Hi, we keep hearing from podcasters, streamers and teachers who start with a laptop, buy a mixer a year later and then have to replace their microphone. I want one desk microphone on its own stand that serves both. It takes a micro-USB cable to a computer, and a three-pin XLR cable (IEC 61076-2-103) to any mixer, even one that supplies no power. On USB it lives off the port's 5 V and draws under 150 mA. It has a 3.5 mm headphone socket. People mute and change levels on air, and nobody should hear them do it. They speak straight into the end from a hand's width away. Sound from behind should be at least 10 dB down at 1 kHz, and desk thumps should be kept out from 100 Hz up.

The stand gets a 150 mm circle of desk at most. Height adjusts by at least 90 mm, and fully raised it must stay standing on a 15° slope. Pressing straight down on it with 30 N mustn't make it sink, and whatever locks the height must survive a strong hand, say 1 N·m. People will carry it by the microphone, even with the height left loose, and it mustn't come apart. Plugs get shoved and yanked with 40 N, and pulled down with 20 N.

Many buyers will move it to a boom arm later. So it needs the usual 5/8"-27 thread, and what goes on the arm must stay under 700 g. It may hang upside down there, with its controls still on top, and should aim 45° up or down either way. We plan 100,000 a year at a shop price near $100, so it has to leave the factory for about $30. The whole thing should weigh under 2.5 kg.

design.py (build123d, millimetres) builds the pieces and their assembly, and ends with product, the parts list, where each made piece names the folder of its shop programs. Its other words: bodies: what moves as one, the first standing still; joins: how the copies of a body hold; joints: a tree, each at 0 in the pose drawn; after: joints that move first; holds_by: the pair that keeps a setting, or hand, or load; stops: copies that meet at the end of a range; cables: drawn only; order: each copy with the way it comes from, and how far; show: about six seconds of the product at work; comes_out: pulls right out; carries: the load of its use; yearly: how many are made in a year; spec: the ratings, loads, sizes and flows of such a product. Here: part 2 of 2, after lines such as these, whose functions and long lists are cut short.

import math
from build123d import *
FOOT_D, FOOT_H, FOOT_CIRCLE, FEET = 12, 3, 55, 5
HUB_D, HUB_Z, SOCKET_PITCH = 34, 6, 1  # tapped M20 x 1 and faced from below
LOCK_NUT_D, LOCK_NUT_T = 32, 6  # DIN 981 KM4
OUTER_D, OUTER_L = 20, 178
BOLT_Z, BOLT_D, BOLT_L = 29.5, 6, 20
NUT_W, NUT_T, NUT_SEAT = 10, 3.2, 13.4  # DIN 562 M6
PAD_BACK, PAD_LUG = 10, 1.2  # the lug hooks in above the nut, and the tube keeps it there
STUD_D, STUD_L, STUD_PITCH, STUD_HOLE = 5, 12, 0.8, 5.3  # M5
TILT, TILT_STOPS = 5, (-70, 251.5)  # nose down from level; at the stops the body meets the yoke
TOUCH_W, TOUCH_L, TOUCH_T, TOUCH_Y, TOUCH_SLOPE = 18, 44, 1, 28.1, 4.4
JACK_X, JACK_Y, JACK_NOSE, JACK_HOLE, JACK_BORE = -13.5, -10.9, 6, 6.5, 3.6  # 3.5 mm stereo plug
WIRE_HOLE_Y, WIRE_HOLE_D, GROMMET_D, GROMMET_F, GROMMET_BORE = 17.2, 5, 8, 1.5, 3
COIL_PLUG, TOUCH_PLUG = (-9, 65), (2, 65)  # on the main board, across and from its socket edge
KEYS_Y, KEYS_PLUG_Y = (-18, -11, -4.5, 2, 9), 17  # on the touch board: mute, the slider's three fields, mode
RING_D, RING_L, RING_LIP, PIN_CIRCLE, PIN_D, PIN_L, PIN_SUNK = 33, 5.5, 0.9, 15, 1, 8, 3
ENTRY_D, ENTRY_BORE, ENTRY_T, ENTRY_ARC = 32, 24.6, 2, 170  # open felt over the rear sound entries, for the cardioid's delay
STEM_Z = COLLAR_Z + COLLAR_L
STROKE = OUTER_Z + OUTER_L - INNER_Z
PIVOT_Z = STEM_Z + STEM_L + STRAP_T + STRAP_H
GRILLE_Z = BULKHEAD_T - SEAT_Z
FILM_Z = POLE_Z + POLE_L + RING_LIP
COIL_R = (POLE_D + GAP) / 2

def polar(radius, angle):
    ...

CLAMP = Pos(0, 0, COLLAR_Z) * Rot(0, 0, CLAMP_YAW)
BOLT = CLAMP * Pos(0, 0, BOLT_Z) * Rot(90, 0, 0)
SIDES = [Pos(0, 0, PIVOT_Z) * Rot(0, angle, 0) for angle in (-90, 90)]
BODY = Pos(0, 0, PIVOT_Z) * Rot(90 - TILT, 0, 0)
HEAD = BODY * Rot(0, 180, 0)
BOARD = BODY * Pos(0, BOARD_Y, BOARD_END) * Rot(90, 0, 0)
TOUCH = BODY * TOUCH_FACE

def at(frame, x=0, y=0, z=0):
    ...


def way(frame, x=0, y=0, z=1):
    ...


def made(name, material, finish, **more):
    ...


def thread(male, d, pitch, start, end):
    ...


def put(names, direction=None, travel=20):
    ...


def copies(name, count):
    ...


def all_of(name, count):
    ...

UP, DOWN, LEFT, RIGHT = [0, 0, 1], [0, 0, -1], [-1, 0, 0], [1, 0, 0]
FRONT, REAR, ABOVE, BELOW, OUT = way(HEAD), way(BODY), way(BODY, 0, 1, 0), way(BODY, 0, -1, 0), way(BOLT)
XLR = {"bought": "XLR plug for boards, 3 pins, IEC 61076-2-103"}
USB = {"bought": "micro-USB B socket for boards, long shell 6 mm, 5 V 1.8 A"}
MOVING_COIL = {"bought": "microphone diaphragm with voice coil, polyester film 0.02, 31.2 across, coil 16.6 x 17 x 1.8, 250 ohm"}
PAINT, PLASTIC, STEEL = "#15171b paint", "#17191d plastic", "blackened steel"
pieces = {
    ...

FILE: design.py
    **made("Touch board", "FR4", "black"),
    **made("Touch lens", "PC", PLASTIC),  # smoked, so that the LEDs shine through
    **made("Shock ring", "rubber NR", "black rubber"),
    **made("Cartridge shell", "ABS", PLASTIC),
    **made("Magnet cup", "cold-heading steel C10C", "zinc steel"),
    **made("Pole piece", "cold-heading steel C10C", "zinc steel"),

    **made("Pole spacer", "brass C260", "brass"),
    **made("Pole ring", "steel DC01", "zinc steel"),
    **made("Felt filling", "felt", "white felt"),
    **made("Felt washer", "felt", "white felt"),
    **made("Entry felt", "felt", "white felt"),
    **made("Pressure plate", "brass C260", "brass"),
    **made("Resistance ring", "PBT-GF30", PLASTIC),
    **made("Resonator cap", "brass C260", "brass"),
    **made("Grille", "steel DC01", "zinc steel"),
    **made("Windscreen", "foam", "black foam"),  # reticulated polyurethane, cut from the block so that its cells stay open
    "Foot": {"bought": "FOOT 12x3"},
    "Lock nut": {"bought": "slotted lock nut DIN 981 KM4, M20 x 1", "material": "steel", "finish": "zinc steel",
                 "threads": thread(False, OUTER_D, SOCKET_PITCH, 0, LOCK_NUT_T)},
    "Square nut": {"bought": "square nut DIN 562 M6", "material": "steel", "finish": "zinc steel", "threads": thread(False, BOLT_D, 1, 0, NUT_T)},
    "Clamp bolt": {"bought": "ISO4017 M6x20"},
    "Wave washer": {"bought": "wave spring washer 5.3 x 10 x 0.15, for 5 mm shaft, 0.95 free, 30 N", "material": "spring steel", "finish": STEEL,
                    "grams": 0.07, "flexible": True},
    "Brass washer": {"bought": "flat washer 5.3 x 12 x 1, nickel-plated brass", "material": "brass", "finish": "nickel"},
    "Friction washer": {"bought": "plastic washer 5.3 x 12 x 0.5, black nylon", "material": "PA6", "finish": PLASTIC},
    "Chassis screw": {"bought": "TAPPING 2.2x6.5"},
    "Board screw": {"bought": "TAPPING 2.2x6.5"},
    "Panel screw": {"bought": "TAPPING 2.2x6.5"},
    "Rear screw": {"bought": "TAPPING 2.5x8", "finish": STEEL},
    "Mount screw": {"bought": "TAPPING 2.5x8", "finish": STEEL},
    "Tuning screw, thread lock": {"bought": "ISO7045 M3x6"},
    "Grommet": {"bought": "rubber grommet for a 5 mm hole, 5 x 3, 1.5 mm panel", "material": "rubber", "finish": "black rubber"},
    "XLR plug": {**XLR, "material": "PA6-GF30", "finish": PLASTIC, "grams": 7},
    "XLR contacts": {**XLR, "material": "brass", "finish": "gold", "grams": 2.5},
    # The jack has a plastic body behind its brass nose
    "Headphone jack": {"bought": "audio jack socket for boards 3.5 mm, stereo, threaded nose M6 x 0.5", "material": "brass", "finish": "nickel",
                       "grams": 1.5, "threads": thread(True, JACK_NOSE, 0.5, 0, 3.4)},
    "Jack nut": {"bought": "slotted ring nut M6 x 0.5", "material": "brass", "finish": "nickel", "threads": thread(False, JACK_NOSE, 0.5, 0, 2)},
    "USB socket": {**USB, "material": "brass", "finish": "nickel", "grams": 0.3},
    "USB tongue": {**USB, "material": "PA6-GF30", "finish": PLASTIC, "grams": 0.05},
    "Magnet": {"bought": "MAGNET 15x5"},
    "Diaphragm": {**MOVING_COIL, "material": "PET", "finish": "clear", "grams": 0.02, "flexible": True},
    "Voice coil": {**MOVING_COIL, "material": "copper", "finish": "copper", "grams": 0.09},
    "Terminal pin": {"bought": "knurled solder pin 1 x 8, tinned brass", "material": "brass", "finish": "tinned"},
}
STAND = ["Base", "Foot", "Outer tube", "Lock nut", "Clamp collar", "Pressure pad", "Square nut", "Clamp bolt", "Clamp knob"]
COLUMN = ["Inner tube", "Glide", "Stem", "Yoke strap", "Friction washer"]  # the washers are loose and may slip on either face
COUNTS = {"Friction washer": 4, "Wave washer": 2, "Brass washer": 2, "Chassis screw": 3, "Board screw": 4, "Panel screw": 2,
          "Rear screw": 2, "Shock ring": 2, "Pressure plate": 2, "Terminal pin": 2, "Entry felt": 2}
# The cartridge floats on its rubber rings, and diaphragm and coil move by microns; all count as one body
MICROPHONE = [name for name in pieces if name not in [*STAND, *COLUMN, "Tilt knob"]]
SLACKENED = {"left knob": 45, "right knob": 45}


def body(names):
    return [copy for name in names for copy in copies(name, COUNTS.get(name, 1))]


def wire(d, finish, *points):
    """A wire in the microphone through points (frame, place, direction)."""
    return {"d": d, "finish": finish, "through": [["microphone", at(frame, *place), way(frame, *direction)] for frame, place, direction in points]}


# Wiring
cables = []  # at the boards the wires end in plugs; they are drawn to the pads
for k, (side, colour) in enumerate(((1, "red plastic"), (-1, "black plastic"))):
    radial, pin, foot_of_ring = polar(side, 30), side * PIN_CIRCLE, FILM_Z - RING_L
    cables.append(wire(0.08, "copper", (HEAD, (*polar(side * COIL_R, 30), FILM_Z - 0.6), (*radial, 0)),
                       (HEAD, (*polar(side * 13, 30), FILM_Z - 2), (0, 0, -1)), (HEAD, (*polar(side * 12.6, 30), foot_of_ring - ENTRY_T), (0, 0, -1)),
                       (HEAD, (pin, 0, foot_of_ring - ENTRY_T - 0.7), (0, -side, 0))))
    cables.append(wire(0.9, colour, (HEAD, (pin, 0, foot_of_ring + PIN_SUNK - PIN_L), (side * 0.4, 0.5, -1)), (HEAD, (side * 12.5, 12.5, 26), (-side, 1, -1.5)),
                       (HEAD, (side * 0.6, WIRE_HOLE_Y, GRILLE_Z + 4), (0, 0, -1)), (HEAD, (side * 0.6, WIRE_HOLE_Y, GRILLE_Z - 4), (0, 0, -1)),
                       (BOARD, (COIL_PLUG[0] + 2 * k, -COIL_PLUG[1], 0), (0, 0, 1))))
for k in range(5):  # with a loop that lets the touch strip be plugged in outside the housing
    cables.append(wire(0.8, "grey plastic", (TOUCH, (k - 2, 2 - KEYS_PLUG_Y, TOUCH_T), (0, 0, 1)),
                       (BODY, (k, 13, 44), (0, -1, 0)), (BODY, (1.5 * k + 1, 6, 20), (0, 0, -1)),
                       (BOARD, (TOUCH_PLUG[0] + 2 * k, -TOUCH_PLUG[1], 0), (0, 0, 1))))

product = {
    "name": "Dynamic USB/XLR microphone on a desk stand",
    "yearly": 100000,
    "pieces": pieces,
    "bodies": {"stand": [], "clamp knob": ["Clamp knob-1", "Clamp bolt-1"], "column": body(COLUMN), "microphone": body(MICROPHONE),
               "left knob": ["Tilt knob-1"], "right knob": ["Tilt knob-2"]},
    "joins": [
        *[[foot, "Base-1", "glue"] for foot in copies("Foot", FEET)],
        ["Clamp collar-1", "Outer tube-1", "press"], ["Glide-1", "Inner tube-1", "snap"],
        ["Clamp knob-1", "Clamp bolt-1", "overmould"], ["Stem-1", "Yoke strap-1", "stake"],
        ["XLR contacts-1", "Main board-1", "solder"], ["Headphone jack-1", "Main board-1", "solder"], ["USB socket-1", "Main board-1", "solder"],
        ["Touch lens-1", "Housing-1", "glue"], ["Touch board-1", "Touch lens-1", "glue"],
        ["Magnet-1", "Magnet cup-1", "glue"], ["Pole piece-1", "Magnet-1", "glue"], ["Pole ring-1", "Magnet cup-1", "glue"],
        ["Felt filling-1", "Magnet cup-1", "glue"], ["Pole spacer-1", "Magnet cup-1", "glue"],
        ["Resistance ring-1", "Magnet cup-1", "glue"], ["Cartridge shell-1", "Magnet cup-1", "glue"],
        ["Diaphragm-1", "Resistance ring-1", "glue"], ["Resonator cap-1", "Resistance ring-1", "glue"],
        *[[felt, "Resistance ring-1", "glue"] for felt in copies("Entry felt", 2)],
        *[[pin, "Resistance ring-1", "press"] for pin in copies("Terminal pin", 2)],
        ["Windscreen-1", "Grille-1", "press"],  # held by its own stretch, and pulled off to be washed
    ],
    "joints": [
        {"name": "clamp", "type": "screw", "on": "stand", "moves": "clamp knob", "at": at(BOLT), "axis": OUT, "pitch": 1, "range": [0, 1620], "comes_out": True},
        {"name": "height", "type": "turn-slide", "on": "stand", "moves": "column", "at": [0, 0, STEM_Z], "axis": UP, "range": [0, STROKE],
         "after": {"clamp": 180}, "holds_by": ["Pressure pad-1", "Inner tube-1"]},
        {"name": "tilt", "type": "hinge", "on": "column", "moves": "microphone", "at": [0, 0, PIVOT_Z], "axis": LEFT, "range": [stop - TILT for stop in TILT_STOPS],
         "after": SLACKENED, "holds_by": ["Brass washer-1", "Friction washer-1"]},  # and the washers on both faces of both arms
        *[{"name": knob, "type": "screw", "on": "microphone", "moves": knob, "at": at(side), "axis": way(side), "pitch": STUD_PITCH,
           "range": [0, 3240], "comes_out": True} for knob, side in zip(SLACKENED, SIDES)],
    ],

    "stops": [{"joint": "height.slide", "at": 0, "between": ["Stem-1", "Clamp collar-1"]},
              {"joint": "height.slide", "at": STROKE, "between": ["Glide-1", "Clamp collar-1"]},
              *[{"joint": "tilt", "at": stop - TILT, "between": ["Housing-1", "Yoke strap-1"]} for stop in TILT_STOPS]],
    "cables": cables,
    "carries": [{"on": ["Yoke strap-1"], "newtons": 30}],
    "spec": {"size": [130, None, 368], "grams": 2220, "volts": 5, "watts": 0.75, "mates": [["Stem-1", "5/8-27"], ["Inner tube-1", "5/8-27"]],
             "loads": [{"joint": "clamp", "newton_metres": 1}, *[{"joint": knob, "newton_metres": 0.6} for knob in SLACKENED],
                       *[{"on": "XLR plug-1", "newtons": 40, "way": push} for push in (FRONT, REAR)], {"on": "XLR plug-1", "newtons": 20, "way": BELOW}]},
    "order": [
        # The cartridge is magnetised once its poles are bonded. Its leads are soldered before the entry felts go on,
        # and the tuning screw is set before the shell does; the crimped wire ends pass the grommet before they get their plug
        {"group": "cartridge", "steps": [
            put("Magnet cup-1"), put("Felt filling-1", FRONT), put("Magnet-1", FRONT), put("Pole spacer-1", FRONT), put("Pole piece-1", FRONT),
            put("Pole ring-1", FRONT), put("Felt washer-1", REAR), put("Pressure plate-1", REAR), put("Tuning screw, thread lock-1", REAR),
            put("Resistance ring-1", FRONT), put(all_of("Terminal pin", 2), REAR), put("Diaphragm-1 + Voice coil-1", FRONT),
            put("Resonator cap-1", FRONT), put(all_of("Entry felt", 2), REAR), put("Cartridge shell-1", REAR)]},
        {"group": "main board", "steps": [put("Main board-1"), put("USB socket-1 + USB tongue-1", BELOW), put("Headphone jack-1", BELOW),
                                          put("XLR plug-1 + XLR contacts-1", ABOVE)]},
        {"group": "works", "steps": [
            put("Chassis-1"), put("Grommet-1", FRONT), put("Shock ring-1", FRONT), put("Shock ring-2", REAR), put("@cartridge", FRONT, 30),
            put("Pressure plate-2", REAR), put("Mount screw-1", REAR), put("@main board", BELOW, 50), put("Rear panel-1", REAR),
            put(all_of("Panel screw", 2), ABOVE, 30), put(all_of("Rear screw", 2), REAR), put("Jack nut-1", REAR),
            put(all_of("Board screw", 4), BELOW)]},  # the board is fixed last, so that its solder joints stay unstrained
        {"group": "touch strip", "steps": [put("Touch lens-1"), put("Touch board-1", BELOW)]},
        {"group": "yoke", "steps": [put("Stem-1"), put("Yoke strap-1", UP)]},
        # The body stays in its nest while the washers are greased into the bosses and the yoke comes over them;
        # it is lifted only when both knobs are in
        {"group": "microphone", "steps": [
            put("Housing-1"), put("@works", FRONT, 100), put("Grille-1", FRONT, 60), put(all_of("Chassis screw", 3), FRONT, 70),
            put("@touch strip", ABOVE), put("Windscreen-1", FRONT, 70),
            put("Wave washer-1", LEFT), put("Brass washer-1", LEFT), put("Wave washer-2", RIGHT), put("Brass washer-2", RIGHT),
            put("@yoke", DOWN, 60), put("Friction washer-1", UP), put("Friction washer-3", LEFT), put("Tilt knob-1", LEFT),
            put("Friction washer-2", UP), put("Friction washer-4", RIGHT), put("Tilt knob-2", RIGHT)]},
        {"group": "clamp knob", "steps": [put("Clamp bolt-1"), put("Clamp knob-1", OUT)]},  # moulded over the bolt, not pushed on
        {"group": "collar", "steps": [put("Clamp collar-1"), {"put": ["Pressure pad-1"], "path": [way(BOLT, z=-2 * PAD_LUG), [0, 0, 30]]},
                                      put("Square nut-1", way(CLAMP, 1, 0, 0))]},
        {"group": "clamp", "steps": [put("Inner tube-1"), put("Glide-1", DOWN), put("@collar", UP, 70)]},
        put("Base-1"), put(all_of("Foot", FEET), DOWN), put("Outer tube-1", UP, 40), put("Lock nut-1", DOWN),
        put("@clamp", UP, 130), put("@clamp knob", OUT), put("@microphone", UP),
    ],
    "show": [{"move": {"clamp": 180}, "seconds": 0.6}, {"move": {"height.slide": 90}, "seconds": 1.4}, {"move": {"clamp": 0}, "seconds": 0.6},
             {"move": SLACKENED, "seconds": 0.5}, {"move": {"tilt": -35}, "seconds": 1.4}, {"move": dict.fromkeys(SLACKENED, 0), "seconds": 0.5},
             {"light": True, "seconds": 1}],
}
